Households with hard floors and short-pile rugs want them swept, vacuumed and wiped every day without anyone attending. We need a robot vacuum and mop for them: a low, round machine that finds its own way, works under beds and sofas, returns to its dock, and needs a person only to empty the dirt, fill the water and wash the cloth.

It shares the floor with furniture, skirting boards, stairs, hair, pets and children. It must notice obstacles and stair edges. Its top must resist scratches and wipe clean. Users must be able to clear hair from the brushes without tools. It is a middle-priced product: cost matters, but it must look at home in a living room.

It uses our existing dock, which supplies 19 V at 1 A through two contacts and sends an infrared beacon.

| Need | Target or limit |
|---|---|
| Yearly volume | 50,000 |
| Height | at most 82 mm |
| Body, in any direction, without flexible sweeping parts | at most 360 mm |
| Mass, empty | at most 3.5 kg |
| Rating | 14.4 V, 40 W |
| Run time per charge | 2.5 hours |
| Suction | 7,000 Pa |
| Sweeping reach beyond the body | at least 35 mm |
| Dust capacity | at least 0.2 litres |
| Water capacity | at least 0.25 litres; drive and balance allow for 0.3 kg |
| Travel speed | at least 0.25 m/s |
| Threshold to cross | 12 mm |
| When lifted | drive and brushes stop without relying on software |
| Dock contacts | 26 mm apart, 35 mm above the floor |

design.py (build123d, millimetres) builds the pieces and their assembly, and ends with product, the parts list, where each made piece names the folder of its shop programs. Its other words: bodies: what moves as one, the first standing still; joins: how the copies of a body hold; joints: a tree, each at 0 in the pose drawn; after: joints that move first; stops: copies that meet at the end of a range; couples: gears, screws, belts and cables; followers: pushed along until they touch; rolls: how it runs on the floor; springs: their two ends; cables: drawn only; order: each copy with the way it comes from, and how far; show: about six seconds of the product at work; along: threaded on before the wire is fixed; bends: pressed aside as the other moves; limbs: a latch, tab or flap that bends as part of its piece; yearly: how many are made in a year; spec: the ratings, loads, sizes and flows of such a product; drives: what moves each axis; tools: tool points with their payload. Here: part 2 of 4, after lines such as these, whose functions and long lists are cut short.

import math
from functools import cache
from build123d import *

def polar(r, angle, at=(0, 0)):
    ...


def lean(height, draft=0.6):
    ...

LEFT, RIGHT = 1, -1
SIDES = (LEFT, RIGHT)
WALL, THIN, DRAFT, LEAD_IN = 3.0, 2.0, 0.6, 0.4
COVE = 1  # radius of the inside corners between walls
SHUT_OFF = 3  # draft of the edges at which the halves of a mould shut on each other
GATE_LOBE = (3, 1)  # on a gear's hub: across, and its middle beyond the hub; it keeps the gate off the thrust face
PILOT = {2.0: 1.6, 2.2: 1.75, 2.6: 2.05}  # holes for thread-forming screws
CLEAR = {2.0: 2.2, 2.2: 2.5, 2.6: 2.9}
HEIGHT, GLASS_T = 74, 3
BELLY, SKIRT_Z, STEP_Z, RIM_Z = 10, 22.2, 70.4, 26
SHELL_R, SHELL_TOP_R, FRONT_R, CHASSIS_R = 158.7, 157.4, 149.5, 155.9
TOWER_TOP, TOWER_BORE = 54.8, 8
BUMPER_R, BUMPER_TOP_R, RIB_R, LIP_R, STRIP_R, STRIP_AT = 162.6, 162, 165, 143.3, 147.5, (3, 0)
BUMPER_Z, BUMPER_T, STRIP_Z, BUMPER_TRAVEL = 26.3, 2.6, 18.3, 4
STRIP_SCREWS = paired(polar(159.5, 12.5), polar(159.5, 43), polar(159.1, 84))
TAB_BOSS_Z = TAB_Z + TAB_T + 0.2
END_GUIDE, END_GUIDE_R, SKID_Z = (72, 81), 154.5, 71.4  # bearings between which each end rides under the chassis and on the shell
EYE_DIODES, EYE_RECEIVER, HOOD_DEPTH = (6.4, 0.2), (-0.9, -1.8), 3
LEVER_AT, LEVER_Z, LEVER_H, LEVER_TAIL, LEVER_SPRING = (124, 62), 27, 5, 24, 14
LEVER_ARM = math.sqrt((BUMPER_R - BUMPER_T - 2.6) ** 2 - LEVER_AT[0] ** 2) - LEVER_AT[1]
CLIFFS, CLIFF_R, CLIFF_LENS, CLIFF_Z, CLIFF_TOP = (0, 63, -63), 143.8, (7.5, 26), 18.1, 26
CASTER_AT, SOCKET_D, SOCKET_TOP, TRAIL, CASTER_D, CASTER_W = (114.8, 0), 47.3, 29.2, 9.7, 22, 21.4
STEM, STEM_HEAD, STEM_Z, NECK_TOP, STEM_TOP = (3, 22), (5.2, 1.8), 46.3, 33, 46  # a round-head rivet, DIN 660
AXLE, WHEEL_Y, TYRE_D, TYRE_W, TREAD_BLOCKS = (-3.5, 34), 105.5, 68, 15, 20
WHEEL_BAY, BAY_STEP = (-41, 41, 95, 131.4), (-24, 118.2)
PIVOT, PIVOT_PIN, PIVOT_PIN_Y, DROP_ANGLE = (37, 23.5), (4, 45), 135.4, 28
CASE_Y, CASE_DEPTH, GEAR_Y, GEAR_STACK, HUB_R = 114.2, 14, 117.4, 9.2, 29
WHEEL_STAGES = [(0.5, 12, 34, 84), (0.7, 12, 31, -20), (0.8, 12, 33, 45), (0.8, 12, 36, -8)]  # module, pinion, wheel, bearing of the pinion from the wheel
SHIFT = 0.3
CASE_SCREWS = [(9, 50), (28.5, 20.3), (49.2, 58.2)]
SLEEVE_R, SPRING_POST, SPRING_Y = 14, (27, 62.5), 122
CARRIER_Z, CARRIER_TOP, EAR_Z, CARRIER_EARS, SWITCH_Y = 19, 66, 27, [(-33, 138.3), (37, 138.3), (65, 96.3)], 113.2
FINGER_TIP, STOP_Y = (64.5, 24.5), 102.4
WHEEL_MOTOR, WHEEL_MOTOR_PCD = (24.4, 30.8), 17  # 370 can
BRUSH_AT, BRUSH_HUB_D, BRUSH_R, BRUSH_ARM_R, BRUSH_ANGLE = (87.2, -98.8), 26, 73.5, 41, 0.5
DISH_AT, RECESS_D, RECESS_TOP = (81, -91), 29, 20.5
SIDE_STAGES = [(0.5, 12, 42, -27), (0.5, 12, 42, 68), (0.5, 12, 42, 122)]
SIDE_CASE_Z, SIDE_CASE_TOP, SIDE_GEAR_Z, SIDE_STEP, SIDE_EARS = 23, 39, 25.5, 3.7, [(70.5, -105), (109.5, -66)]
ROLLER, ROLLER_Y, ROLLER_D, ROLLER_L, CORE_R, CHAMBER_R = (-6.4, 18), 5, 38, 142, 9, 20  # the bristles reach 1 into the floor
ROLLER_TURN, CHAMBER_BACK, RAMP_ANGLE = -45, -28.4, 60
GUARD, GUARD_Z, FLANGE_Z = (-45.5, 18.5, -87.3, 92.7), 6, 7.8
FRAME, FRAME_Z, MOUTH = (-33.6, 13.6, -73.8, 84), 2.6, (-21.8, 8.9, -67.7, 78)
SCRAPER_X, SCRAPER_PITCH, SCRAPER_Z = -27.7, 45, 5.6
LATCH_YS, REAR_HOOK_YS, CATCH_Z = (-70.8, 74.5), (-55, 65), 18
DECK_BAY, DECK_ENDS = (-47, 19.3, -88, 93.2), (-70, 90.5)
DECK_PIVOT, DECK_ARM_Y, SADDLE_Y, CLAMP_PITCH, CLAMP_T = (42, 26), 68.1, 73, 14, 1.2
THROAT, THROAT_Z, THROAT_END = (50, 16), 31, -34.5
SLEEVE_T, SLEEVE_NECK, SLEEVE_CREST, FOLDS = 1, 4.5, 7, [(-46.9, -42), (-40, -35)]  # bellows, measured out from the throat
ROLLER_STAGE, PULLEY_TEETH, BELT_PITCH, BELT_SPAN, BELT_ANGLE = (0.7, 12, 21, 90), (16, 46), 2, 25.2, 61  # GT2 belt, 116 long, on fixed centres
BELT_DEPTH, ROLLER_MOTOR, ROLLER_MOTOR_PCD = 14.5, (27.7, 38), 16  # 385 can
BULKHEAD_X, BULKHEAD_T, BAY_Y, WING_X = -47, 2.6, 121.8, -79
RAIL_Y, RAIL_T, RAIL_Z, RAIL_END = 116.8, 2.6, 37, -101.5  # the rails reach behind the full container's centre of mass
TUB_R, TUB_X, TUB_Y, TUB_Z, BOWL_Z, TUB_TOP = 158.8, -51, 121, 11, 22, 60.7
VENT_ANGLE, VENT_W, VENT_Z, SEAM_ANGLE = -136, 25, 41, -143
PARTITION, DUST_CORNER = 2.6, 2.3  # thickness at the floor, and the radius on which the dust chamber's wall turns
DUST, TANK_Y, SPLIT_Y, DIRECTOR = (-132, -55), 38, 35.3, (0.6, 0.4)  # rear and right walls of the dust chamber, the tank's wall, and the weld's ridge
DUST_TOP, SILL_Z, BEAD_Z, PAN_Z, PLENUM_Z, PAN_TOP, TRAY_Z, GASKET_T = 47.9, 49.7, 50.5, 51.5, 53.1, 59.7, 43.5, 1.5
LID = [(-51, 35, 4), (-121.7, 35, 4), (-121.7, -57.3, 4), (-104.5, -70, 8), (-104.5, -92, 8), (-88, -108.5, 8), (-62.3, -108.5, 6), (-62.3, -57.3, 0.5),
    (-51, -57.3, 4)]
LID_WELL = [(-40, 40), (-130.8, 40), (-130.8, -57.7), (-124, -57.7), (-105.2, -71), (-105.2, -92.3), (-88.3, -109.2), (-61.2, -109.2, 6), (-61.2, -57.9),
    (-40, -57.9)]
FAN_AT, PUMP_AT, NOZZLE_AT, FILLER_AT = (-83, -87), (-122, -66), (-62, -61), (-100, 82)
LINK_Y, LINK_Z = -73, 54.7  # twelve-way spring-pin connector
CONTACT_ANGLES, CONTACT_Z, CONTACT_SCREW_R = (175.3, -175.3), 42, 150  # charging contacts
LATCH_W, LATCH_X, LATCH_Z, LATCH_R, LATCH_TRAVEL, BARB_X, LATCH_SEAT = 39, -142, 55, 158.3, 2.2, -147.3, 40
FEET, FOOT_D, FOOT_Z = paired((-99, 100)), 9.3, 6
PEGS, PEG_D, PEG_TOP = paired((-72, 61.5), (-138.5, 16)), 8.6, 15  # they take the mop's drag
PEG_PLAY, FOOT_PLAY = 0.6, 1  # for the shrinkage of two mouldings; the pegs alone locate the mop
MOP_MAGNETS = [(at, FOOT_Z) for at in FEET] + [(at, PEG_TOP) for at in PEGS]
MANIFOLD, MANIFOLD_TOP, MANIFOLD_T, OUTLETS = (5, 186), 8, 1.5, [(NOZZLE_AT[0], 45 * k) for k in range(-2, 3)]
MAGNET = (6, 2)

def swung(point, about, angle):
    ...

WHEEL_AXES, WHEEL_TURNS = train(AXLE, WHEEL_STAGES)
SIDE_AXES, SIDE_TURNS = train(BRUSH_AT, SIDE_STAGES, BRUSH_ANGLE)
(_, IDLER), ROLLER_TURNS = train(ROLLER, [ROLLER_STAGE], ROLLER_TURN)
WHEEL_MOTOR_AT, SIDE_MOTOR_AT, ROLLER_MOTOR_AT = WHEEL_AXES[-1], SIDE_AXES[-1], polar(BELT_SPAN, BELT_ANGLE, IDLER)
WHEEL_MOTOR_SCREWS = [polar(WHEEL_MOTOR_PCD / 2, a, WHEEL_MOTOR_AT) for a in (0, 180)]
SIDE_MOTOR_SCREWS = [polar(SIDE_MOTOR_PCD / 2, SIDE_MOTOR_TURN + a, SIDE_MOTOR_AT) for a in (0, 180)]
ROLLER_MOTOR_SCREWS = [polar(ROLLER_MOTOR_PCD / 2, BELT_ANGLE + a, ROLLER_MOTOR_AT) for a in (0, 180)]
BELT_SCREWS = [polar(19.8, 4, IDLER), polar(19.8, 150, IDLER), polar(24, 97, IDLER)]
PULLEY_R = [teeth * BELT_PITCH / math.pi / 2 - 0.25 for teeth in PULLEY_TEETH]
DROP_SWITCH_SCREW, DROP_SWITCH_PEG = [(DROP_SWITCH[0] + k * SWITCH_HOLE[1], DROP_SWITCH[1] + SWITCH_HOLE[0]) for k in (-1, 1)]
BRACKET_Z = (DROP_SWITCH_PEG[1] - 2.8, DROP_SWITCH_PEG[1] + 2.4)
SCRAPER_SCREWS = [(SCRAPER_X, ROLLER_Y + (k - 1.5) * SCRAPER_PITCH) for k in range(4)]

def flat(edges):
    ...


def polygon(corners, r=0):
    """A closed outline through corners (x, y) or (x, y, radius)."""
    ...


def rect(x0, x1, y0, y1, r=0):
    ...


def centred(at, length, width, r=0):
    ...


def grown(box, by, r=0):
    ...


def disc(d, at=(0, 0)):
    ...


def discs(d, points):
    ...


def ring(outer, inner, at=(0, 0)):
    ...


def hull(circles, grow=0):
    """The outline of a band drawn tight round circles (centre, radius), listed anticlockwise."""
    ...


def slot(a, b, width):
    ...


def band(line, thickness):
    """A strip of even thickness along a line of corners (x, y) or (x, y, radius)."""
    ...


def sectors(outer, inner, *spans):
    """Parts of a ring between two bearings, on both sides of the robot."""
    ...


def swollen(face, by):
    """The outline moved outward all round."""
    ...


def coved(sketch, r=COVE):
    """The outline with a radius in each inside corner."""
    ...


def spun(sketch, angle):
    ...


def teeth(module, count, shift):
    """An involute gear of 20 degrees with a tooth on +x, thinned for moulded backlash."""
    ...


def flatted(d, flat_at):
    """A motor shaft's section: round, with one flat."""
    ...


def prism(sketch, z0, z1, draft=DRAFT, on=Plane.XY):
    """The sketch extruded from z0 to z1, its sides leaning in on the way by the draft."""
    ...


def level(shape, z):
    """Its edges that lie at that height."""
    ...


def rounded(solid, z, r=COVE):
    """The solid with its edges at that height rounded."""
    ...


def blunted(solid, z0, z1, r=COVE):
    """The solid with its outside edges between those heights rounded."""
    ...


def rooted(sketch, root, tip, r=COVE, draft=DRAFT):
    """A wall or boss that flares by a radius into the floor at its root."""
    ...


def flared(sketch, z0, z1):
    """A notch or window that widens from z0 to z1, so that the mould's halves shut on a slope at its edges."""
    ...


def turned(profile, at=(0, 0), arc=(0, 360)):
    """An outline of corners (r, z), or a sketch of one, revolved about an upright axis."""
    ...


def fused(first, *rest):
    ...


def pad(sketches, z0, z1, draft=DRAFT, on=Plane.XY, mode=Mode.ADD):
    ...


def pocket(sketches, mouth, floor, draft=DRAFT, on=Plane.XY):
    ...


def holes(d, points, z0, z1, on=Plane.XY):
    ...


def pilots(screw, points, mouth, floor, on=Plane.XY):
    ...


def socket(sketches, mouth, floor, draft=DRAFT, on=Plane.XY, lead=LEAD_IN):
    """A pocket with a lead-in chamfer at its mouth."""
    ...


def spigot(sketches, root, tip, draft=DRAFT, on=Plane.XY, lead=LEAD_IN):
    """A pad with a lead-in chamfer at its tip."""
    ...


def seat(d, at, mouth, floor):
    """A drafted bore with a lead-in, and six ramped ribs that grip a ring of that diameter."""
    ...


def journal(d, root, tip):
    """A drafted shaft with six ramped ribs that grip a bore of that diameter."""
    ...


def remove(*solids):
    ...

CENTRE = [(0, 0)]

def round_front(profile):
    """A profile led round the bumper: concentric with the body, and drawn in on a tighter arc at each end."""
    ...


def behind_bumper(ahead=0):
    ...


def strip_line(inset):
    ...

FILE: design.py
def under_strip_ends():
    return prism(polygon([(-20, 22), (-0.5, 22), (2.5, STRIP_Z - 0.1), (-20, STRIP_Z - 0.1)]), -170, 170, 0, Plane.XZ)


def make_bumper_strip():
    notches = [*CLIFFS, math.degrees(math.atan2(BRUSH_AT[1], BRUSH_AT[0]))]
    with BuildPart() as strip:
        pad(discs(6.8, STRIP_SCREWS), STRIP_Z + 1, BUMPER_Z)
        add(round_front([*strip_line(0.6), (146, BUMPER_Z)]), mode=Mode.INTERSECT)
        add(round_front([*strip_line(0), *strip_line(1.8)[::-1]]))
        pad(sectors(END_GUIDE_R + 0.5, FRONT_R + 1.5, END_GUIDE), STRIP_Z + 1, SKIRT_Z - 0.3, 0)  # carries a lifted robot
        holes(2 * STRIP_R, [STRIP_AT], 10, 30)
        remove(round_front([(155.9, STRIP_Z - 1), (156.9, STRIP_Z - 1), (156.7, STRIP_Z + 0.5), (156.1, STRIP_Z + 0.5)]))
        pocket(behind_bumper(), HEIGHT + 1, 10)
        remove(under_strip_ends())
        pocket([spun(polygon([(140, -22), (155, -17, 9), (155, 17, 9), (140, 22)]), angle) for angle in notches[:3]], 10, 30, 0)
        holes(2 * (155.3 - math.hypot(*BRUSH_AT)), [BRUSH_AT], 10, 30)
        pocket(discs(4.8, STRIP_SCREWS), STRIP_Z - 1, BUMPER_Z - 2.5)
        holes(CLEAR[2.2], STRIP_SCREWS, 10, 30)
    return strip.part


def make_bumper_sleeve():
    with BuildPart() as sleeve:
        pad(disc(6.3), -1, 0, 0)
        spigot(disc(4.8), 0, TAB_BOSS_Z - TOWER_TOP + WALL, 0, lead=0.3)
        holes(2.8, CENTRE, -2, 8)
    return sleeve.part


def make_infrared_hood():
    x, _ = EYE_DIODES
    with BuildPart() as hood:
        pad(rect(-9.6, 9.6, -7.6, 4, 1), 0, HOOD_DEPTH, 0)
        pocket([rect(middle - half, middle + half, -6.6, 3, 0.4) for middle, half in ((-x, 2.2), (0, 3.1), (x, 2.2))], -1, HOOD_DEPTH + 1, 0)
    return hood.part


def make_bumper_lever():
    with BuildPart() as lever:
        pad([disc(9), rect(-1.5, 1.5, -LEVER_TAIL - 4, LEVER_ARM), disc(5, (0, LEVER_ARM))], -LEVER_H / 2, LEVER_H / 2, 0)
        pad(disc(3.6, (-LEVER_TAIL, 0)), 1, 4, 0, Plane.YZ)
        holes(5.4, CENTRE, -3, 3)
    return lever.part


def make_bumper_spring():
    with BuildPart() as spring:
        pad(ring(5, 4.2), 0, LEVER_SPRING, 0)
    return spring.part


# Gears. Each has its wheel on z = 0 and its pinion or shaft above.
GEAR_HUB, AXLE_HUB, OUTPUT_HUB = 6, 9.6, 8


def gear_gate(hub):
    return -hub / 2 - GATE_LOBE[1], 0


def wheel_blank(stage, width, hub):
    module, _, count, _ = stage
    pad(teeth(module, count, -SHIFT), 0, width, 0)
    pocket(ring(module * (count - 3.1) - 2.8, hub) - disc(GATE_LOBE[0], gear_gate(hub)), 0, width - THIN, 0)


def compound_gear(wheel, pinion, width, height):
    with BuildPart() as gear:
        wheel_blank(wheel, width, GEAR_HUB)
        pad(teeth(pinion[0], pinion[1], SHIFT), width, height, 0)
        socket(disc(2.2), 0, height / 2, 0, lead=0.3)
        socket(disc(2.2), height, height / 2, 0, lead=0.3)
    return gear.part


def make_motor_pinion():
    with BuildPart() as pinion:
        pad(teeth(*WHEEL_STAGES[0][:2], SHIFT), 0, 4.4, 0)
        socket(flatted(1.94, 0.7), 0, 5, 0, lead=0.3)
    return pinion.part


def make_first_gear():
    return compound_gear(*WHEEL_STAGES[0:2], 4, GEAR_STACK)


def make_second_gear():
    return compound_gear(*WHEEL_STAGES[1:3], 4.8, GEAR_STACK)


def make_third_gear():
    return compound_gear(*WHEEL_STAGES[2:4], 4, GEAR_STACK)


def two_flats(d, across):
    return disc(d) & centred((0, 0), d + 1, across)


AXLE_STEPS = [GEAR_Y + GEAR_STACK - y for y in (CASE_Y + THIN, WHEEL_Y - 0.5, WHEEL_Y - 4.9)]


def make_axle_gear():
    shoulder, flats, tip = AXLE_STEPS
    with BuildPart() as gear:
        wheel_blank(WHEEL_STAGES[3], 4.8, AXLE_HUB)
        pad(disc(AXLE_HUB), 4.8, shoulder)
        journal(8, shoulder, flats)  # bore of two 688 bearings
        spigot(two_flats(7.6, 5.6), flats, tip)
        pocket(disc(4.8), 0, tip - 9.5)
        pilots(2.6, CENTRE, tip, tip - 9.5)
    return gear.part


# Wheel module. Case and cover are drawn for the right side, x forward, y up and z outboard.
def arm_outline(grow=0):
    axle, third, second, first, motor = WHEEL_AXES
    lower = hull([(axle, 17.5), (third, 16.4), (CASE_SCREWS[1], 5.6), (PIVOT, 5.5), (first, 11.5), (second, 14.2), (CASE_SCREWS[0], 6)], grow)
    return lower + hull([(first, 11.4), (motor, SLEEVE_R - 0.4), (second, 13)], grow)


def spring_ear():
    return slot(SPRING_POST, (SPRING_POST[0] + 1, SPRING_POST[1] - 5), 6.4)


def make_right_gear_case():
    nose, sleeve, barrel = (y - CASE_Y for y in (WHEEL_Y - 0.5, WHEEL_BAY[2] - 2.4, WHEEL_BAY[2] + 0.5))
    gear_floor = GEAR_Y - CASE_Y - 0.2
    with BuildPart() as case:
        pad(arm_outline(), 0, CASE_DEPTH, 0.8)
        pad(slot((PIVOT[0] + 6, PIVOT[1] + 2.2), FINGER_TIP, 3), 0, 4.5)  # works the drop switch at the end of the drop
        remove(rounded(prism(arm_outline(-1.8), THIN, CASE_DEPTH, -0.8), THIN))
        holes(6, WHEEL_MOTOR_SCREWS, THIN, THIN + COVE)
        pad(discs(5, WHEEL_AXES[1:4]), 1, gear_floor, 0)
        pad(discs(5, CASE_SCREWS), 1, CASE_DEPTH - 2.7)
        pad(disc(8.6, PIVOT), 1, CASE_DEPTH)
        pad(spring_ear(), 0, THIN, 0)
        pad(disc(4, SPRING_POST), THIN, CASE_DEPTH)
        spigot(disc(2.4, SPRING_POST), CASE_DEPTH, CASE_DEPTH + 1.6, 0)
        # inboard: the bearing nose, the motor's sleeve and the pivot barrel
        add(rooted(disc(20.4, AXLE), 0, nose))
        pad(disc(2 * SLEEVE_R, WHEEL_MOTOR_AT), 0, THIN, 1)
        floor = prism(arm_outline() + disc(2 * SLEEVE_R, WHEEL_MOTOR_AT), 0, sleeve, 0)
        add([boss & floor for boss in (rooted(disc(2 * SLEEVE_R - 0.1, WHEEL_MOTOR_AT), 0, sleeve, draft=0.5), rooted(disc(10.6, PIVOT), 0, barrel))])
        pocket(disc(WHEEL_MOTOR[0] + 0.3, WHEEL_MOTOR_AT), 0, sleeve, -0.55)
        seat(16, AXLE, THIN, THIN - 5)  # two 688 bearings
        seat(16, AXLE, nose, nose + 5)
        holes(13.6, [AXLE], nose, THIN)
        socket(discs(1.98, WHEEL_AXES[1:4]), gear_floor, 0.9, 0, lead=0.3)
        holes(6.6, [WHEEL_MOTOR_AT], -1, 3)
        holes(3.2, WHEEL_MOTOR_SCREWS, -1, 3)
        pilots(2.2, CASE_SCREWS, CASE_DEPTH - 2.7, THIN + 1)
        pocket(disc(PIVOT_PIN[0] + 0.15, PIVOT), 0, CASE_DEPTH, -0.55)
        pocket(disc(PIVOT_PIN[0] + 0.15, PIVOT), 0, barrel, -0.55)
        pocket(disc(PIVOT_PIN[0] + 0.3, PIVOT), CASE_DEPTH - 0.6, CASE_DEPTH, -40)
    return case.part


def make_left_gear_case():
    return mirror(make_right_gear_case(), Plane.XZ)


def make_right_gear_cover():
    gear_top = GEAR_Y + GEAR_STACK + 0.2 - CASE_Y
    with BuildPart() as cover:
        pad(arm_outline(-0.15), CASE_DEPTH, CASE_DEPTH + THIN, 20)
        remove(turned([(49, CASE_DEPTH + THIN), (60, CASE_DEPTH + 1), (60, CASE_DEPTH + THIN)], PIVOT, (120, 220)))  # its end falls away, and clears the bay's corner
        pad(spring_ear(), CASE_DEPTH, CASE_DEPTH + THIN, 0)
        pad(disc(4, WHEEL_MOTOR_AT), CASE_DEPTH, GEAR_Y - CASE_Y + 4.6)  # keeps the pinion on its shaft
        pad(discs(5, WHEEL_AXES[1:4]) + [ring(9, 6, AXLE)], CASE_DEPTH, gear_top, 0)
        pad(discs(6.6, CASE_SCREWS), CASE_DEPTH, CASE_DEPTH - 2.7, 0)
        pad(disc(7, PIVOT), CASE_DEPTH + 1, WHEEL_BAY[3] - CASE_Y - 0.1, 0)
        pocket(disc(80, AXLE) + disc(80, WHEEL_MOTOR_AT) - arm_outline(-2), CASE_DEPTH, CASE_DEPTH - 3, 0)
        pad(arm_outline(-1.75) - arm_outline(-3.1) - disc(9.2, PIVOT), CASE_DEPTH, CASE_DEPTH - 1.1, 0)  # pilots it in the case
        socket(discs(2.15, WHEEL_AXES[1:4]), gear_top, CASE_DEPTH + 1, 0, lead=0.6)  # the case locates the pins, and these steady their ends
        holes(4.6, CASE_SCREWS, CASE_DEPTH + 3, CASE_DEPTH - 1)
        holes(CLEAR[2.2], CASE_SCREWS, 0, CASE_DEPTH)
        socket(disc(PIVOT_PIN[0] + 0.15, PIVOT), WHEEL_BAY[3] - CASE_Y - 0.1, 0, 0, lead=0.6)
        socket(disc(2.55, SPRING_POST), CASE_DEPTH, 20, 0)
    return cover.part


def make_left_gear_cover():
    return mirror(make_right_gear_cover(), Plane.XZ)


def under_carrier(side):
    """The room under the carrier's ears and under its raised front end."""
    (rear_x, y), (front_x, _), (corner_x, corner_y) = CARRIER_EARS
    ears = [centred((x, y + 1), 8.2, 12) for x in (rear_x, front_x)] + [centred((corner_x + 0.5, corner_y - 0.7), 13, 8.8)]
    spaces = [flared(ear, EAR_Z, CARRIER_Z - 1) for ear in ears] + [flared(rect(*r), CARRIER_Z + 2, CARRIER_Z - 1) for r in ((46.6, 75, 85, 120), (40.1, 50, 131.45, 140))]
    return [s if side == LEFT else s.mirror(Plane.XZ) for s in spaces]


def make_left_carrier():
    x0, _, y0, y1 = WHEEL_BAY
    motor_x, motor_z = WHEEL_MOTOR_AT
    stop_x = motor_x + SLEEVE_R - lean(CASE_Y - STOP_Y, 0.55) - lean(motor_z - CARRIER_Z) + 0.02
    drop_x, drop_z = swung(WHEEL_MOTOR_AT, PIVOT, DROP_ANGLE)
    low_stop_x = drop_x - SLEEVE_R + lean(CASE_Y - y0 + 0.1, 0.55) + lean(drop_z - 35.5) - 0.02
    with BuildPart() as carrier:
        walls = [(x0 - 2.4, y0 - 2.2, 3), (stop_x + 2.4, y0 - 2.2, 3), (stop_x + 2.4, 112), (stop_x, 112), (stop_x, y0 + 0.2, COVE), (x0, y0 + 0.2, COVE), (x0, y1 + 0.1, COVE),
            (PIVOT[0] + 10.3, y1 + 0.1), (PIVOT[0] + 10.3, y1 + 2.5), (x0 - 2.4, y1 + 2.5, 3)]
        pad(polygon(walls), CARRIER_Z, CARRIER_TOP)
        pad(rect(PIVOT[0] + 7.2, PIVOT[0] + 10.2, y0 - 1, y1 + 1), CARRIER_Z, CARRIER_Z + 3.5)
        pad(rect(PIVOT[0] + 8.7, PIVOT[0] + 10.15, CASE_Y + 6, y1 + 1), CARRIER_Z + 3.5, CARRIER_Z + 5.5, 0)
        gusset = prism(polygon([(y0 - 1, CARRIER_Z), (y0 - 1, 32), (CASE_Y - 1, CARRIER_Z + 3.4), (CASE_Y - 1, CARRIER_Z)]), PIVOT[0], stop_x, 0, Plane.YZ)
        add(gusset & prism(rect(PIVOT[0] + 7.2, PIVOT[0] + 10.2, y0 - 2, y1), CARRIER_Z, 33))
        pad(rect(PIVOT[0] - 3.6, PIVOT[0] + 3.6, y0 - 6.7, y0 - 1), CARRIER_Z, PIVOT[1] + 3.8)
        # the gap in which the motor swings: its ends are the arm's stops
        pocket(rect(low_stop_x, stop_x + 0.25, y0 - 5, y0 + 3), 35.5, CARRIER_TOP + 1, -0.6)
        pocket(rect(stop_x - 2, stop_x + 5, STOP_Y, 115), BRACKET_Z[1], CARRIER_TOP + 1, -0.6)
        rib = [(stop_x + 1, STOP_Y - 0.1), (stop_x + 1, STOP_Y - 4), (stop_x + 1.9, STOP_Y - 4), (stop_x + 1.9, STOP_Y - 2.2, COVE + 0.5), (stop_x + 8.5, STOP_Y - 2.2),
            (stop_x + 8.5, STOP_Y - 0.1)]
        pad(polygon(rib), motor_z + 4, CARRIER_Z + 1, -0.6)
        # bracket of the drop switch
        pad([rect(stop_x + 1, DROP_SWITCH_PEG[0] + 2.2, SWITCH_Y - 2.4, SWITCH_Y),
            rect(stop_x + 1, DROP_SWITCH_SCREW[0] + 2.2, SWITCH_Y - 6.2, SWITCH_Y - 1)], *BRACKET_Z)
        pad(disc(1.9, DROP_SWITCH_PEG), 1 - SWITCH_Y, -SWITCH_Y - 3, 0, Plane.XZ)
        # the finger on which the spring hooks
        pocket([centred((x0 - 1, SPRING_Y + k * 3), 6, 2.4) for k in (1, -1)], SPRING_POST[1] - 1, CARRIER_TOP + 1, -0.6)
        clear = prism(rect(-60, 60, y1 + 2.4, 160) + rect(CARRIER_EARS[2][0] - 4.1, 90, 80, 110), CARRIER_Z - 1, EAR_Z)
        *ears, nose, corner = under_carrier(LEFT)
        remove(*(ear & clear for ear in ears), nose, corner)
        pad([polygon([(x - 3.6, y1 + 1.2), (x + 3.6, y1 + 1.2), (x + 3.6, y + 3.6, 3.5), (x - 3.6, y + 3.6, 3.5)]) for x, y in CARRIER_EARS[:2]], EAR_Z, EAR_Z + THIN, 0)
        x, y = CARRIER_EARS[2]
        pad(polygon([(stop_x + 1.2, y - 3.2), (x + 3.2, y - 3.2, 3.1), (x + 3.2, y + 3.2, 3.1), (stop_x + 1.2, y + 3.2)]), EAR_Z, EAR_Z + THIN, 0)
        holes(CLEAR[2.6], CARRIER_EARS, EAR_Z - 1, EAR_Z + 3)
        holes(PILOT[2.0], [DROP_SWITCH_SCREW], -SWITCH_Y - 1, 5 - SWITCH_Y, Plane.XZ)
        socket(disc(PIVOT_PIN[0] + 0.05, PIVOT), -y1 - 2.5, -y1 + 1, 0, Plane.XZ, 0.5)
        holes(PIVOT_PIN[0] - 0.06, [PIVOT], -y0 - 1, PIVOT_PIN[1] - PIVOT_PIN_Y, Plane.XZ)  # the ear's boss in the chassis shuts the pin in
    return carrier.part


def make_right_carrier():
    return mirror(make_left_carrier(), Plane.XZ)


SPRING_FROM, SPRING_TO = WHEEL_BAY[0] - lean(SPRING_POST[1] - CARRIER_Z - 2.75), SPRING_POST[0] - 1.95


def make_wheel_spring():
    with BuildPart() as spring:
        pad(ring(5.5, 4.3), 0, SPRING_TO - SPRING_FROM, 0)
    return spring.part


def make_wheel_hub():
    half = TYRE_W / 2 - 0.5
    with BuildPart() as hub:
        add(turned([(0, -half), (HUB_R - 0.1, -half), (HUB_R, -1.4), (HUB_R + 1.2, -1.3), (HUB_R + 1.2, 1.3), (HUB_R, 1.4), (HUB_R - 0.1, half), (HUB_R - 2, half),
            (HUB_R - 2.2, THIN - half), (0, THIN - half)]))
        pad(disc(10.6), THIN - half, -0.5)
        pad(ring(24.4, 21.4), THIN - half, 3.5)  # labyrinth round the bearing nose
        pad([spun(rect(11.5, HUB_R - 1.5, -0.7, 0.7), 45 * k) for k in range(8)], THIN - half, 3)
        rib_ends = [e for e in hub.edges() if e.geom_type != GeomType.LINE and abs((e @ 0).Z - (e @ 1).Z) > 5]
        fillet(level(hub.part, THIN - half) + rib_ends, 0.7)
        socket(two_flats(7.7, 5.7), -0.5, THIN - half)
        holes(CLEAR[2.6], CENTRE, -half, 0)
    return hub.part


def make_tyre():
    pitch = 360 / TREAD_BLOCKS
    groove = polygon([(TYRE_D / 2 - 1.8, -1.6), (TYRE_D / 2 + 1, -2.4), (TYRE_D / 2 + 1, 2.4), (TYRE_D / 2 - 1.8, 1.6)])
    with BuildPart() as tyre:
        add(turned([(HUB_R - 0.5, -TYRE_W / 2), (TYRE_D / 2, -TYRE_W / 2, 1), (TYRE_D / 2, TYRE_W / 2, 1), (HUB_R - 0.5, TYRE_W / 2)]))
        for side in SIDES:
            pocket([spun(groove, pitch * (k + side / 4)) for k in range(TREAD_BLOCKS)], side * TYRE_W, 0, 0)
        holes(2 * HUB_R - 0.4, CENTRE, -TYRE_W, TYRE_W)
        remove(make_wheel_hub())
    return tyre.part


# Caster
CASTER_TOP, POCKET_TOP = 27, CASTER_D + 1


def roller_well(more=0):
    """Its front follows the roller's barrel."""
    half, front = CASTER_W / 2 + 0.6 + more, CASTER_D / 2 - TRAIL + 1.2 + more
    return polygon([(-30, -half), (front - 2.3, -half, 1.5 + more), (front + 0.5, 0, 20), (front - 2.3, half, 1.5 + more), (-30, half)])

@cache
def caster_skin():
    with BuildPart() as skin:
        add(turned([(0, 5.5), (22.3, 5.5, 10.5), (SOCKET_D / 2 - 1, CASTER_TOP), (0, CASTER_TOP)]))
        remove(rounded(prism(roller_well(), 5, POCKET_TOP), POCKET_TOP))
        pocket(roller_well(1.2), 5.5, 6.7, 44)
        pocket(centred((-TRAIL, 0), 4, CASTER_W + 6.5, 1), 5, CASTER_D / 2 + 2)
    return skin.part


def make_caster_housing():
    with BuildPart() as room:
        add(turned([(0, 7.5), (20.3, 7.5, 8.5), (SOCKET_D / 2 - 3, CASTER_TOP + 1), (0, CASTER_TOP + 1)]))
        remove(rounded(prism(roller_well(THIN + 0.3), 5, POCKET_TOP + THIN), POCKET_TOP + THIN, COVE + THIN))
        pocket(centred((-TRAIL, 0), 7, 50), 5, CASTER_D / 2 + 3.6)
    with BuildPart() as housing:
        add(caster_skin())
        remove(room.part)
        spigot(disc(7.2), POCKET_TOP + 0.5, NECK_TOP)  # holds the stem
        socket(disc(STEM[0] - 0.08), NECK_TOP, STEM_Z - STEM[1], 0)
        holes(2.94, [(-TRAIL, CASTER_D / 2)], -30, 30, Plane.XZ)
    return housing.part


def make_caster_roller():
    half, r = CASTER_W / 2, CASTER_D / 2
    with BuildPart() as roller:
        with BuildSketch(Plane.XZ):
            with BuildLine():
                ThreePointArc((r - 2.6, -half), (r, 0), (r - 2.6, half))
                Polyline((r - 2.6, half), (1.72, half), (1.6, 0), (1.72, -half), (r - 2.6, -half))
            make_face()
        revolve(axis=Axis.Z)
        for side in SIDES:
            pocket(ring(2 * r - 8, 6.4), side * half, side * 1)
    return roller.part


# Side brush
def side_outline(grow=0):
    output, second, first, motor = SIDE_AXES
    return hull([(output, 13.4), (motor, 12.6), (first, 13.4), (second, 13.4)], grow)


def side_ears():
    return [slot(ear, axis, 7.6) for ear, axis in zip(SIDE_EARS, (SIDE_AXES[0], SIDE_AXES[3]))]


def make_side_gear_case():
    floor, (_, second, first, _) = SIDE_CASE_Z + THIN, SIDE_AXES
    with BuildPart() as case:
        pad(side_outline(-0.2), SIDE_CASE_Z, SIDE_CASE_TOP, -0.6)
        pad(side_ears(), SIDE_CASE_TOP - THIN, SIDE_CASE_TOP, 0)
        remove(rounded(prism(side_outline(-1.9), floor, SIDE_CASE_TOP, -0.6), floor))
        pad(disc(13, BRUSH_AT), SIDE_CASE_Z, RECESS_TOP - 1, 1)
        pad(disc(4.6, second), floor - 1, SIDE_GEAR_Z - 0.2, 0)
        pad(disc(4.6, first), floor - 1, SIDE_GEAR_Z + SIDE_STEP - 0.2)
        pad(disc(3.2, SIDE_MOTOR_AT), floor - 1, SIDE_CASE_TOP - 6.8)  # keeps the pinion on its shaft
        seat(10, BRUSH_AT, floor, RECESS_TOP - 1)  # sintered bush
        for axis, top in ((first, SIDE_GEAR_Z + SIDE_STEP - 0.2), (second, SIDE_GEAR_Z - 0.2)):
            socket(disc(1.98, axis), top, SIDE_CASE_Z + 0.9, 0, lead=0.3)
        holes(CLEAR[2.6], SIDE_EARS, SIDE_CASE_TOP, SIDE_CASE_TOP - THIN)
    return case.part


def make_side_gear_cover():
    output, second, first, motor = SIDE_AXES
    with BuildPart() as cover:
        pad([side_outline(), *side_ears()], SIDE_CASE_TOP, SIDE_CASE_TOP + THIN, 0)
        pad(side_outline(-1.9) - side_outline(-3), SIDE_CASE_TOP, SIDE_CASE_TOP - 1.5, 0)
        pad(discs(4.4, [first]), SIDE_CASE_TOP, SIDE_GEAR_Z + SIDE_STEP + 7.2, 0)
        pad(discs(4.4, [second]), SIDE_CASE_TOP, SIDE_GEAR_Z + 7.2)
        pad(disc(4, output), SIDE_CASE_TOP, SIDE_GEAR_Z + 3.6)
        for axis, mouth in ((first, SIDE_GEAR_Z + SIDE_STEP + 7.2), (second, SIDE_GEAR_Z + 7.2)):
            socket(disc(2.05, axis), mouth, SIDE_CASE_Z + 15, 0, lead=0.5)
        holes(4.6, SIDE_MOTOR_SCREWS, SIDE_CASE_TOP - 2, SIDE_CASE_TOP)
        holes(6.6, [motor], 30, 45)
        holes(2.2, SIDE_MOTOR_SCREWS, 30, 45)
        holes(CLEAR[2.6], SIDE_EARS, 30, 45)
    return cover.part


def make_side_gear():
    return compound_gear(*SIDE_STAGES[0:2], 3, 7)


BRUSH_TOP, BRUSH_WEB, HUB_FLANGE = RECESS_TOP - 2, 13.5, (16, 11.6)
SNAP_Z = BRUSH_TOP + 0.4  # the step in the shaft on which the brush's legs catch


def make_side_output_gear():
    face = SIDE_GEAR_Z + 3.4
    with BuildPart() as gear:
        wheel_blank(SIDE_STAGES[2], 3.2, OUTPUT_HUB)
        pad(disc(9.5), 3.2, 3.7, 0)
        pad(disc(6.9), 3.7, face - BRUSH_TOP)
        spigot(two_flats(6.6, 4.8), face - BRUSH_TOP, face - BRUSH_WEB - 0.1)
        # a wide slot from above meets a narrow one from the tip: the brush's legs catch on the step between them
        pocket(centred((0, 0), 4.7, 2.6), 0, face - SNAP_Z)
        pocket(centred((0, 0), 3.8, 2.4), face - BRUSH_WEB, face - SNAP_Z - 0.1)
    return gear.part


def make_felt_washer():
    with BuildPart() as washer:
        pad(ring(14, 7), 0, 1, 0)
    return washer.part


ARM_LINE = [(8, 13.3), (21, 12.6, 16), (BRUSH_ARM_R, 3.4)]
TUFT_LINE = [(BRUSH_ARM_R - 6, 3.4 + 6 * 0.46), (46.4, 0.92, 12), (BRUSH_R, 0.75)]


def make_tuft():
    with BuildPart() as tuft:
        pad(band(TUFT_LINE, 1.4), -1.9, 1.9, 0, Plane.XZ)
    return tuft.part


def brush_dome():
    r = BRUSH_HUB_D / 2
    return turned([(0, 9.3), (7, 9.3, 6), (r, 12.4, 1), (r - 0.1, BRUSH_TOP), (0, BRUSH_TOP)])


def snap_leg(way):
    """One of the hub's two legs in x and z; its barb points along way."""
    corners = [(0.5, BRUSH_WEB - 1), (1.65, BRUSH_WEB - 1), (1.75, SNAP_Z + 0.1), (2.15, SNAP_Z + 0.4), (2.15, SNAP_Z + 0.7), (1.45, SNAP_Z + 1.9),
        (0.6, SNAP_Z + 1.9)]
    return polygon([(way * x, z) for x, z in corners])


def make_brush_hub():
    """The hard core of the side brush: its flats take the torque, two legs snap into the shaft, and three ribs key the soft arms."""
    d, top = HUB_FLANGE
    with BuildPart() as hub:
        pad(disc(d), 9, top, 0)
        pad(disc(9.4), top, BRUSH_TOP)
        pad([spun(rect(4, d / 2 - 0.2, -0.7, 0.7), 120 * k) for k in range(3)], top, 14, 0)
        add(brush_dome(), mode=Mode.INTERSECT)
        socket(two_flats(6.7, 4.9), BRUSH_TOP, BRUSH_WEB)
        pocket(disc(6), 9, BRUSH_WEB - 1.8)
        pocket([rect(way * 1.5, way * 2.4, -1.1, 1.1) for way in SIDES], BRUSH_WEB - 2, BRUSH_WEB + 0.1)  # windows through which the barbs are moulded
        add([along_y(snap_leg(way), -2, 2) & prism(rect(-3, 3, -0.95, 0.95), BRUSH_WEB - 1.5, SNAP_Z + 3) for way in SIDES])
    return hub.part


def make_side_brush():
    """Soft arms, which fold away from a skirting board or a sill."""
    r = BRUSH_HUB_D / 2
    with BuildPart() as brush:
        add(brush_dome())
        pocket(rect(-r - 1, 0.8 - r, -6, 6), 9, BRUSH_TOP, 0)
        pad(rect(-r - 1, 1.5 - r, -0.7, 0.7), BRUSH_WEB - 0.9, BRUSH_WEB + 2, 0)
        arm = prism(band(ARM_LINE, 3) & rect(0, BRUSH_ARM_R - 0.7, 0, 20), -2.65, 2.65, 0, Plane.XZ) - make_tuft()
        with PolarLocations(0, 3):
            add(arm)
        remove(turned([(0, BRUSH_TOP), (0, 8), (6.5, 8), (6.5, 14), (r - 2.2, 14), (r - 2.1, BRUSH_TOP)]), make_brush_hub())
    return brush.part


# Roller deck. Its sections are drawn in x and z, and led along y.
def along_y(sketch, y0, y1):
    return prism(sketch, -y0, -y1, 0, Plane.XZ)


def chamber(more=0, foot=FLANGE_Z - 1):
    """The roller's chamber: upright in front and behind, and round above."""
    (x, z), r, back, corner = ROLLER, CHAMBER_R + more, CHAMBER_BACK - more, 12 + more
    front, bend = polar(r, 1, ROLLER), (back + corner, z + r - corner)
    toe, rear = (front[0] + lean(front[1] - foot, 1), foot), polar(corner, 179, bend)
    heel = (rear[0] - lean(rear[1] - foot, 1), foot)
    return flat([Edge.make_line(heel, toe), Edge.make_line(toe, front), Edge.make_three_point_arc(front, polar(r, 45, ROLLER), (x, z + r)),
        Edge.make_line((x, z + r), (bend[0], z + r)), Edge.make_three_point_arc((bend[0], z + r), polar(corner, 135, bend), rear), Edge.make_line(rear, heel)])


def throat(more=0):
    return centred((ROLLER_Y, THROAT_Z), THROAT[0] + 2 * more, THROAT[1] + 2 * more, 3 + more)


@cache
def chamber_room():
    room = along_y(chamber(), DECK_ENDS[0] + 1, DECK_ENDS[1] - 1) & prism(rect(-60, 40, DECK_ENDS[0] + 1.8, DECK_ENDS[1] - 1.8), FLANGE_Z - 1, 45)
    return blunted(room.solid(), FLANGE_Z, 45)


def throat_room():
    return prism(throat(), THROAT_END - 1, -18, on=Plane.YZ)


def deck_arm(side, tip=DECK_PIVOT[0] + 11.5, foot=FLANGE_Z):
    return flared(rect(8, tip, side * (DECK_ARM_Y - 1.5), side * (DECK_ARM_Y + 1.5)), DECK_PIVOT[1] + 7, foot)


def under_arm(side):
    return deck_arm(side, 60, FLANGE_Z - 1) & prism(rect(15.5, 90, -90, 90), FLANGE_Z - 1, DECK_PIVOT[1])


def make_roller_deck():
    with BuildPart() as deck:
        add(along_y(coved(chamber(1.8, FLANGE_Z) + rect(GUARD[0] + 1.9, 0, FLANGE_Z, FLANGE_Z + THIN)), *DECK_ENDS))
        pad(rect(-60, 40, DECK_ENDS[0] - 5, DECK_ENDS[1]), FLANGE_Z, 45, mode=Mode.INTERSECT)
        pad([rect(GUARD[0] + 1.9, GUARD[1] - 1.9, *DECK_ENDS), rect(12, GUARD[1] - 1.9, LATCH_YS[0] - 7, DECK_ENDS[0])], FLANGE_Z, FLANGE_Z + THIN, 0)
        # ledges on which the guard's four hooks catch
        pad([rect(GUARD[1] - 4.7, GUARD[1] - 1.9, y - 7, y + 7) for y in LATCH_YS] + [rect(GUARD[0] + 1.9, GUARD[0] + 4, y - 7, y + 7) for y in REAR_HOOK_YS],
            FLANGE_Z, CATCH_Z)
        add(prism(throat(1.8), THROAT_END, -15, -0.6, Plane.YZ) & prism(rect(-60, -15.5, -60, 60), 20, 50, 1))
        fillet([e for e in deck.edges() if math.dist(e.center(), (CHAMBER_BACK - 1.8, ROLLER_Y, THROAT_Z - THROAT[1] / 2 - 1.8)) < 0.5], 0.9)  # the throat's root
        pad(discs(8.4, SCRAPER_SCREWS), FLANGE_Z, 13.1)
        # pads for the belt case
        for x, z in BELT_SCREWS[:2]:
            pad(rect(x + math.copysign(2.2, x), x - math.copysign(6, x), DECK_ENDS[0], DECK_ENDS[0] + 7), z + 2.4, FLANGE_Z, -0.6)
        add([deck_arm(side) for side in SIDES])
        remove(*(under_arm(side) for side in SIDES))
        pocket(rect(-60, 60, DECK_ENDS[0] - 3, DECK_ENDS[0]), CATCH_Z + 0.1, 50, 0)
        pocket(rect(-60, 11.9, DECK_ENDS[0] - 3, DECK_ENDS[0]), FLANGE_Z, 50, 0)
        add([along_y(disc(5, DECK_PIVOT), side * DECK_ARM_Y, side * (SADDLE_Y + 1)) for side in SIDES])
        remove(chamber_room(), throat_room())
        pocket(discs(5.2, SCRAPER_SCREWS), FLANGE_Z, 11.3)
        remove(along_y(slot(ROLLER, (ROLLER[0], 0), 19.6), DECK_ENDS[0] - 1, DECK_ENDS[0] + 3))
        holes(PILOT[2.2], BELT_SCREWS[:2], -DECK_ENDS[0], -DECK_ENDS[0] - 7.5, Plane.XZ)
    return deck.part


def make_pivot_clamp():
    with BuildPart() as clamp:
        pad(centred((0, 0), CLAMP_PITCH + 6, 5.6, 1.5), 0, CLAMP_T, 0)
        holes(CLEAR[2.2], [(k * CLAMP_PITCH / 2, 0) for k in (-1, 1)], -1, 2)
    return clamp.part


SLEEVE_FLANGE, SLEEVE_MOUTH = BULKHEAD_X - BULKHEAD_T + 0.25, THROAT_END + 3.3


def sleeve_bore(more=0):
    """Cuff, folds and neck. The cuff is stretched by 0.3 a side over the throat."""
    spans = [(1.5, FOLDS[0][1] - SLEEVE_T, SLEEVE_MOUTH), (SLEEVE_NECK - 1.1, SLEEVE_FLANGE, FOLDS[0][1] - SLEEVE_T)]
    folds = [prism(throat(SLEEVE_CREST - SLEEVE_T + more), x0 + SLEEVE_T - more, x1 - SLEEVE_T + more, 0) for x0, x1 in FOLDS]
    return fused(*(prism(throat(out + more), x0, x1, 0) for out, x0, x1 in spans), *folds)


def make_inlet_sleeve():
    """Rubber bellows from the deck's throat to the container; z is the robot's x."""
    lip = TUB_X - 1.4
    with BuildPart() as sleeve:
        pad(throat(1.5 + SLEEVE_T), SLEEVE_FLANGE, SLEEVE_MOUTH, 0)
        pad(throat(SLEEVE_NECK), SLEEVE_FLANGE, FOLDS[0][0], 0)
        for x0, x1 in FOLDS:
            pad(throat(SLEEVE_CREST), x0, x1, 0)
        pad(throat(SLEEVE_NECK + 1.5), SLEEVE_FLANGE - SLEEVE_T, SLEEVE_FLANGE, 0)
        remove(sleeve_bore())
        pocket(throat(0.4), lip, SLEEVE_FLANGE, 0)
        # sealing lip, drawn as moulded: the flange's free edge bends back by 1.1, and follows the container through the latch's 0.8 of play
        pad(throat(1.5) - throat(0.4), SLEEVE_FLANGE - SLEEVE_T, lip, 3)
    return sleeve.part


# Belt drive: x forward, y up and z outboard from the deck's right end
def belt_outline(grow=0):
    return hull([(ROLLER, 9.9), (IDLER, 17.6), (ROLLER_MOTOR_SCREWS[0], 5.2), (IDLER, 17.6)], grow)


def make_belt_case():
    with BuildPart() as case:
        pad([belt_outline(), *discs(6, BELT_SCREWS), slot(BELT_SCREWS[2], polar(5, -30, BELT_SCREWS[2]), 2)], 0, BELT_DEPTH)
        pocket(belt_outline(-1.6), THIN, BELT_DEPTH, -0.6)
        spigot(disc(19.2, ROLLER), 0, -4.2)
        pad(disc(5.6, IDLER), 1, 2.8, 0)
        seat(16, ROLLER, THIN, THIN - 5)  # 688 bearing
        holes(13.6, [ROLLER], -5, 3)
        socket(disc(2.98, IDLER), 2.8, 0.8, 0, lead=0.3)
        socket(disc(10.05, ROLLER_MOTOR_AT), 0, 3, 0, lead=0.3)  # the motor's boss fixes the belt's centres
        holes(2.7, ROLLER_MOTOR_SCREWS, -1, 3)
        pocket(discs(CLEAR[2.2] + 0.2, BELT_SCREWS[:2]), BELT_DEPTH, 0)
        pilots(2.2, BELT_SCREWS[2:], BELT_DEPTH, BELT_DEPTH - 8)
    return case.part


def make_belt_cover():
    with BuildPart() as cover:
        pad([belt_outline(-0.15), *discs(5.7, BELT_SCREWS), slot(BELT_SCREWS[2], polar(5, -30, BELT_SCREWS[2]), 4)], BELT_DEPTH, BELT_DEPTH + 1.8, 0)
        pad(disc(6, IDLER), BELT_DEPTH, BELT_DEPTH - 1, 0)
        socket(disc(3.05, IDLER), BELT_DEPTH - 1, BELT_DEPTH + 0.6, 0, lead=0.5)
        holes(CLEAR[2.2], BELT_SCREWS, 0, 20)
    return cover.part


def pulley_teeth(count, r):
    """GT2 pulley: a round groove, 0.75 deep, at each pitch."""
    return disc(2 * r) - [spun(slot((r - 0.2, 0), (r + 1, 0), 1.1), 360 * k / count) for k in range(count)]


BELT_Z = (8.6, 12.8)


def make_motor_pulley():
    with BuildPart() as pulley:
        pad(pulley_teeth(PULLEY_TEETH[0], PULLEY_R[0]), BELT_Z[0] - 0.6, BELT_Z[1] + 0.2, 0)
        pad(disc(2 * PULLEY_R[0] + 2.2), BELT_Z[1] + 0.2, BELT_Z[1] + 1.1, 0)
        socket(flatted(2.24, 0.85), BELT_Z[0] - 0.6, 20, 0)
    return pulley.part


def make_idler_pulley():
    with BuildPart() as pulley:
        pad(teeth(*ROLLER_STAGE[:2], SHIFT), 3, 7.6, 0)
        pad(disc(2 * PULLEY_R[1] + 1.8), 7.6, BELT_Z[0] - 0.1, 0)
        pad(pulley_teeth(PULLEY_TEETH[1], PULLEY_R[1]), BELT_Z[0] - 0.1, BELT_DEPTH - 1.2, 0)
        pocket(ring(2 * PULLEY_R[1] - 5, 7), BELT_DEPTH - 1.2, 9.6)
        socket(disc(3.2), 3, 20, 0, lead=0.3)
    return pulley.part


def make_belt():
    wheels = [(ROLLER_MOTOR_AT, PULLEY_R[0]), (IDLER, PULLEY_R[1])]
    with BuildPart() as belt:
        pad(hull(wheels, 0.7) - hull(wheels), *BELT_Z, 0)
    return belt.part


def make_roller_gear():
    module, _, count, _ = ROLLER_STAGE
    reach = ROLLER_Y - ROLLER_L / 2 - DECK_ENDS[0]
    with BuildPart() as gear:
        pad(teeth(module, count, -SHIFT), 3, 7.1, 0)
        pad(disc(10), THIN, 3, 0)
        journal(8, THIN, -reach)  # bore of a 688 bearing
        spigot(centred((0, 0), 5.8, 5.8, 1), -reach, -reach - 6.5, lead=0.6)
        pocket(disc(3.6), 7.1, -reach - 4.5)
    return gear.part


# Main roller, along z; its drive end is at -z
def vee(swing, width, half=ROLLER_L / 2 - 3):
    """The shallow V of a bristle row or blade, seen along x."""
    return polygon([(swing - width / 2, -half), (swing + width / 2, -half), (width / 2 - swing, 0), (swing + width / 2, half), (swing - width / 2, half),
        (-width / 2 - swing, 0)])


def on_vee(swing, width, r0, r1, half=ROLLER_L / 2 - 3):
    return prism(vee(swing, width, half), 0, r1 + 1, 0, Plane.YZ) & prism(ring(2 * r1, 2 * r0), -ROLLER_L, ROLLER_L, 0)


GROOVE_R, BRISTLE_SWING, BLADE_SWING = CORE_R - 1.5, 3.6, 4.2


def make_roller_core():
    half = ROLLER_L / 2
    with BuildPart() as core:
        add(turned([(0, 0.6 - half), (10.1, 0.6 - half), (10.5, -half), (13, -half), (13, 1.4 - half), (CORE_R, 1.8 - half), (CORE_R, half - 1.8), (13, half - 1.4),
            (13, half), (0, half)]))
        remove(*[on_vee(*groove, GROOVE_R, CORE_R + 1).rotate(Axis.Z, 90 * k) for k, groove in enumerate([(BRISTLE_SWING, 2.8), (BLADE_SWING, 1.6)] * 2)])
        pocket(disc(12), half - 5, 7 - half, 0.55)
        seat(13, (0, 0), half, half - 5)  # 686 bearing
        socket(centred((0, 0), 6, 6, 0.8), 0.6 - half, 8 - half, lead=0.6)
    return core.part


def make_roller_blade():
    with BuildPart() as blade:
        add(on_vee(BLADE_SWING, 1.6, GROOVE_R, ROLLER_D / 2 - 1))
    return blade.part


def make_bristle_row():
    half, pitch = ROLLER_L / 2 - 3, 3.7
    with BuildPart() as row:
        add(on_vee(BRISTLE_SWING, 2.8, GROOVE_R, CORE_R + 0.6))
        tufts = []
        for k in range(-18, 19):
            across = BRISTLE_SWING * (2 * abs(k) * pitch / half - 1)
            foot = Vector(math.sqrt(CORE_R**2 - across**2), across, k * pitch)
            tufts.append(Solid.make_cylinder(1.05, ROLLER_D / 2 - CORE_R - 0.1, Plane(foot, z_dir=(*polar(1, 9 * across), 0))))
        add(tufts)
    return row.part


def make_roller_cap():
    with BuildPart() as cap:
        pad(chamber(-0.25, FLANGE_Z), 0, -THIN, 0)
        pad(chamber(-0.25, FLANGE_Z) - chamber(-1.8, FLANGE_Z + 1.6), -THIN, -4, 0)
        pad(disc(8, ROLLER), 0, 0.5, 0)
        spigot(disc(6.08, ROLLER), 0.5, 5.5, 0)  # bore of a 686 bearing
        pocket(disc(3, ROLLER), -THIN, 4)
    return cap.part


# Guard
CAP_Y, TAB_TIP, TAB_FOOT = ROLLER_Y + ROLLER_L / 2 + 0.5, 27.5, BELLY + 0.6


def guard_hook(face, way):
    """A snap arm in x and z; its barb points along way."""
    return polygon([(face - way * 1.7, GUARD_Z), (face - way * 0.15, GUARD_Z), (face, CATCH_Z + 0.1), (face + way * 0.9, CATCH_Z + 0.1),
        (face + way * 0.9, CATCH_Z + 0.6), (face - way * 0.2, CATCH_Z + 2.4), (face - way * 1.53, CATCH_Z + 2.4)])


def finger_tab(y):
    """A loop on top of the snap arm, with an upright wall at its front. A fingertip goes in behind the wall, and draws it forward and down by its lip."""
    with BuildPart() as tab:
        pad(polygon([(GUARD[1] - 1, y - 5.3), (TAB_TIP, y - 5.3, 3), (TAB_TIP, y + 5.3, 3), (GUARD[1] - 1, y + 5.3)]) - tab_window(y), CATCH_Z - 0.4, CATCH_Z + 1.2, 0)
        wall = polygon([(TAB_TIP - 1.4, TAB_FOOT), (TAB_TIP - 0.1, TAB_FOOT), (TAB_TIP, CATCH_Z - 0.4), (TAB_TIP - 1.3, CATCH_Z - 0.4)])
        add(along_y(wall + rect(TAB_TIP - 2.6, TAB_TIP - 0.5, TAB_FOOT, TAB_FOOT + 1.2), y - 3, y + 3) & tab_taper(y, TAB_TIP + 1))
    return tab.part


def tab_taper(y, front):
    return prism(rect(TAB_TIP - 6.2, front, y - 2.75, y + 2.75), CATCH_Z, TAB_FOOT, SHUT_OFF)


def tab_window(y):
    return rect(TAB_TIP - 6.4, TAB_TIP - 1.3, y - 3.2, y + 3.2, 0.6)


def ramp():
    """Behind the mouth it clears the bristles' circle by 0.5, and leads the dirt up to the throat."""
    back = CHAMBER_BACK + 0.2
    top = SCRAPER_Z + lean(MOUTH[0] - back - 1, RAMP_ANGLE)
    section = polygon([(MOUTH[0], SCRAPER_Z), (back + 1, top), (back + 0.1, top), (back, SCRAPER_Z)])
    return along_y(section, MOUTH[2] - 1, MOUTH[3]) & prism(rect(-40, 0, MOUTH[2], ROLLER_Y + ROLLER_L / 2), SCRAPER_Z, 20)


def ramp_hollows():
    """They core the ramp out from below, between the scraper's screws."""
    x0, x1 = CHAMBER_BACK + 1.7, MOUTH[0] - 1.8
    section = polygon([(x0, SCRAPER_Z), (x1, SCRAPER_Z), (x0 + 1.1, SCRAPER_Z + lean(x1 - x0 - 1.1, RAMP_ANGLE)), (x0 + 0.1, SCRAPER_Z + lean(x1 - x0 - 1.1, RAMP_ANGLE))])
    return [along_y(section, a + 2.5, b - 2.5) for (_, a), (_, b) in zip(SCRAPER_SCREWS, SCRAPER_SCREWS[1:])]


def hook_taper(x0, x1, y):
    return prism(rect(x0, x1, y - 5.9, y + 5.9), GUARD_Z, CATCH_Z + 3, SHUT_OFF)


def under_barb(face, way, y):
    """The window through which a barb is moulded."""
    section = polygon([(face - way * 0.15, GUARD_Z), (face + way * 1.6, GUARD_Z), (face + way * 0.95, CATCH_Z + 0.1), (face, CATCH_Z + 0.1)])
    return along_y(section, y - 7, y + 7) & hook_taper(face - 5, face + 5, y)


def hook_places():
    return [(GUARD[1] - 1.7, -1, y) for y in LATCH_YS] + [(GUARD[0] + 1.7, 1, y) for y in REAR_HOOK_YS]


def scraper_outline(more=0):
    return rect(SCRAPER_X - 3.6 - more, MOUTH[0], MOUTH[2] - more, MOUTH[3] + more)


def guard_hollows():
    return [rect(MOUTH[0] + 1, FRAME[1] - 2, FRAME[2] + 2, MOUTH[2] + 2), rect(MOUTH[1] - 2, FRAME[1] - 2, FRAME[2] + 2, FRAME[3] - 2)]


def make_guard():
    with BuildPart() as guard:
        pad(rect(*GUARD, 2), GUARD_Z, FLANGE_Z, 0)
        pad(rect(*FRAME, 1), GUARD_Z, FRAME_Z, 3)
        pocket(grown(FRAME, 0.9, 1.5) - rect(*FRAME, 1), GUARD_Z - 1, GUARD_Z + 0.6, 0)
        pocket(guard_hollows(), FLANGE_Z, FRAME_Z + 1.8, SHUT_OFF)
        pocket([scraper_outline(0.2), rect(MOUTH[0] - 0.5, MOUTH[0] + 0.5, *MOUTH[2:])], FRAME_Z - 1, SCRAPER_Z, 0)
        pocket(rect(MOUTH[1] + 2, MOUTH[1] + 2.8, MOUTH[2], MOUTH[3]), FRAME_Z - 1, FRAME_Z + 0.5, 0)
        pocket(rect(*MOUTH), FRAME_Z, FLANGE_Z + 1, SHUT_OFF)
        remove(along_y(polygon([(MOUTH[0], SCRAPER_Z), (MOUTH[0] + 1, SCRAPER_Z), (MOUTH[0] + 1, FLANGE_Z), (MOUTH[0] - lean(FLANGE_Z - SCRAPER_Z, 90 - RAMP_ANGLE), FLANGE_Z)]),
            *MOUTH[2:]))
        add(ramp())
        pad(discs(4.6, SCRAPER_SCREWS), FLANGE_Z, 11)
        remove(*ramp_hollows())
        pad(centred((ROLLER[0], CAP_Y + 5.2), 14, 1.8), FLANGE_Z, 12)  # holds the roller's cap in
        for face, way, y in hook_places():
            add(along_y(guard_hook(face, way), y - 7, y + 7) & hook_taper(face - 5, face + 5, y))
            remove(under_barb(face, way, y))
        add([finger_tab(y) for y in LATCH_YS])
        pilots(2.2, SCRAPER_SCREWS, SCRAPER_Z, 11)
    return guard.part


def make_scraper():
    with BuildPart() as scraper:
        pad(scraper_outline(), SCRAPER_Z - 1, SCRAPER_Z, 0)
        pad(rect(MOUTH[0] - 1, MOUTH[0], *MOUTH[2:]), SCRAPER_Z - 1, 0, 0)  # the lip carries the deck on the floor
        holes(4.55, SCRAPER_SCREWS, 0, 12)
    return scraper.part


def make_scraper_retainer():
    with BuildPart() as retainer:
        pad(rect(SCRAPER_X - 3.6, MOUTH[0] - 1.1, *MOUTH[2:]), 2, SCRAPER_Z - 1, 0)
        pad(discs(4.4, SCRAPER_SCREWS), SCRAPER_Z - 1, SCRAPER_Z, 0)  # spacers through the rubber
        pocket([centred((SCRAPER_X + 0.4, ROLLER_Y + side * 49), 5.4, 19.5) for side in SIDES], 1, 2.7, 0)
        holes(4.6, SCRAPER_SCREWS, 1, 3.6)
        holes(CLEAR[2.2], SCRAPER_SCREWS, 0, 12)
    return retainer.part


# Container: water on the left, dust in the middle, blower on the right
def tub_body(inset, top=TUB_TOP):
    bowl = turned([(0, TUB_Z + inset), (146 - inset / 2, TUB_Z + inset, 5), (TUB_R - 0.6 - inset, BOWL_Z + inset / 2, 2),
        (TUB_R - inset + lean(top - TUB_TOP, 0.9), top), (0, top)])
    upper = prism(rect(-170, TUB_X - inset + lean(top - TUB_TOP), inset - TUB_Y - lean(top - TUB_TOP), TUB_Y - inset + lean(top - TUB_TOP), 3.5 - inset), top, TUB_Z - 1)
    rails = [prism(rect(-170, 0, side * (RAIL_Y - 0.4 - inset), side * 130), TUB_Z - 2, RAIL_Z + inset) for side in SIDES]
    return (bowl & upper) - rails


@cache
def tub_skin():
    with BuildPart() as skin:
        add(tub_body(0))
        pad(discs(FOOT_D, FEET), FOOT_Z, TUB_Z + 0.5, -0.6)
        pad(disc(4, NOZZLE_AT), TUB_Z + 0.5, MANIFOLD_TOP + 0.4, 0)
        socket(discs(PEG_D + PEG_PLAY, PEGS), TUB_Z, PEG_TOP, lead=0.5)
        for place, z in MOP_MAGNETS:
            holes(MAGNET[0] + 0.05, [place], z, z + MAGNET[1])
        remove(turned([(TUB_R - 1.1, TUB_Z), (TUB_R + 1, TUB_Z), (TUB_R + 1, TUB_TOP + 1), (TUB_R - 0.35, TUB_TOP + 1)], arc=(SEAM_ANGLE - 0.15, SEAM_ANGLE + 0.15)))
    return skin.part


def tub_outline(inset=0):
    return disc(2 * (TUB_R - inset)) & rect(-170, TUB_X - inset, inset - TUB_Y, TUB_Y - inset, max(3.5 - inset, 0.5))


def tank_outline(inset):
    return tub_outline(inset) & rect(-170, 0, TANK_Y - 1 + inset, 130)


def lid_outline(grow=0):
    return swollen(polygon(LID), grow) if grow else polygon(LID)


def filler_dent(grow=0):
    return slot(FILLER_AT, (FILLER_AT[0] + 20, FILLER_AT[1]), 21 + 2 * grow)


def filler_scoop(grow=0):
    """A fingertip reaches through it under the plug's tab."""
    return disc(18 + 2 * grow, (FILLER_AT[0] + 30, FILLER_AT[1]))


def contact_slot(angle, reach=165):
    y = polar(TUB_R - 1, angle)[1]
    return rect(-reach, -CONTACT_SCREW_R - 4, y - 5.3, y + 5.3)


DUST_SILL = (LID_WELL[-1][1] - 2.6, TANK_Y - PARTITION / 2 + lean(DUST_TOP - TUB_Z - 1))


def tub_rooms():
    """Tank, dust chamber and dry bay, with a radius in every corner."""
    (rear, right), half = DUST, PARTITION / 2
    dust_walls = band([(0, right), (rear, right, DUST_CORNER), (rear, TANK_Y)], PARTITION)
    room = tub_body(THIN, TUB_TOP + 1) - prism(rect(-170, 0, TANK_Y - half, TANK_Y + half), TUB_Z + 1, TUB_TOP + 1) - prism(dust_walls, TUB_Z + 1, TUB_TOP + 1)
    return [blunted(cell, TUB_Z, TUB_TOP) for cell in room.solids()]


def tub_notches():
    """For the dirt, the latch, the link and the exhaust. The exhaust's notch lies in a rebate; the edges lean."""
    top, rebate = TUB_TOP + 1, spun(rect(150, 220, 0.6 - VENT_W / 2, VENT_W / 2 - 0.6), VENT_ANGLE)
    vent = flared(rebate, VENT_Z - 3, top) - prism(disc(2 * TUB_R - 2.3), VENT_Z - 4, VENT_Z, 0)
    return [flared(rect(TUB_X - 0.4, 0, DUST_SILL[0], DUST_SILL[1]), DUST_TOP, top), flared(rect(-220, -152, -LATCH_W / 2 - 0.3, LATCH_W / 2 + 0.3), LATCH_Z - LATCH_TRAVEL, top),
        flared(rect(TUB_X - 3, 0, LINK_Y - 9.1, LINK_Y + 9.1), LINK_Z, top), vent]
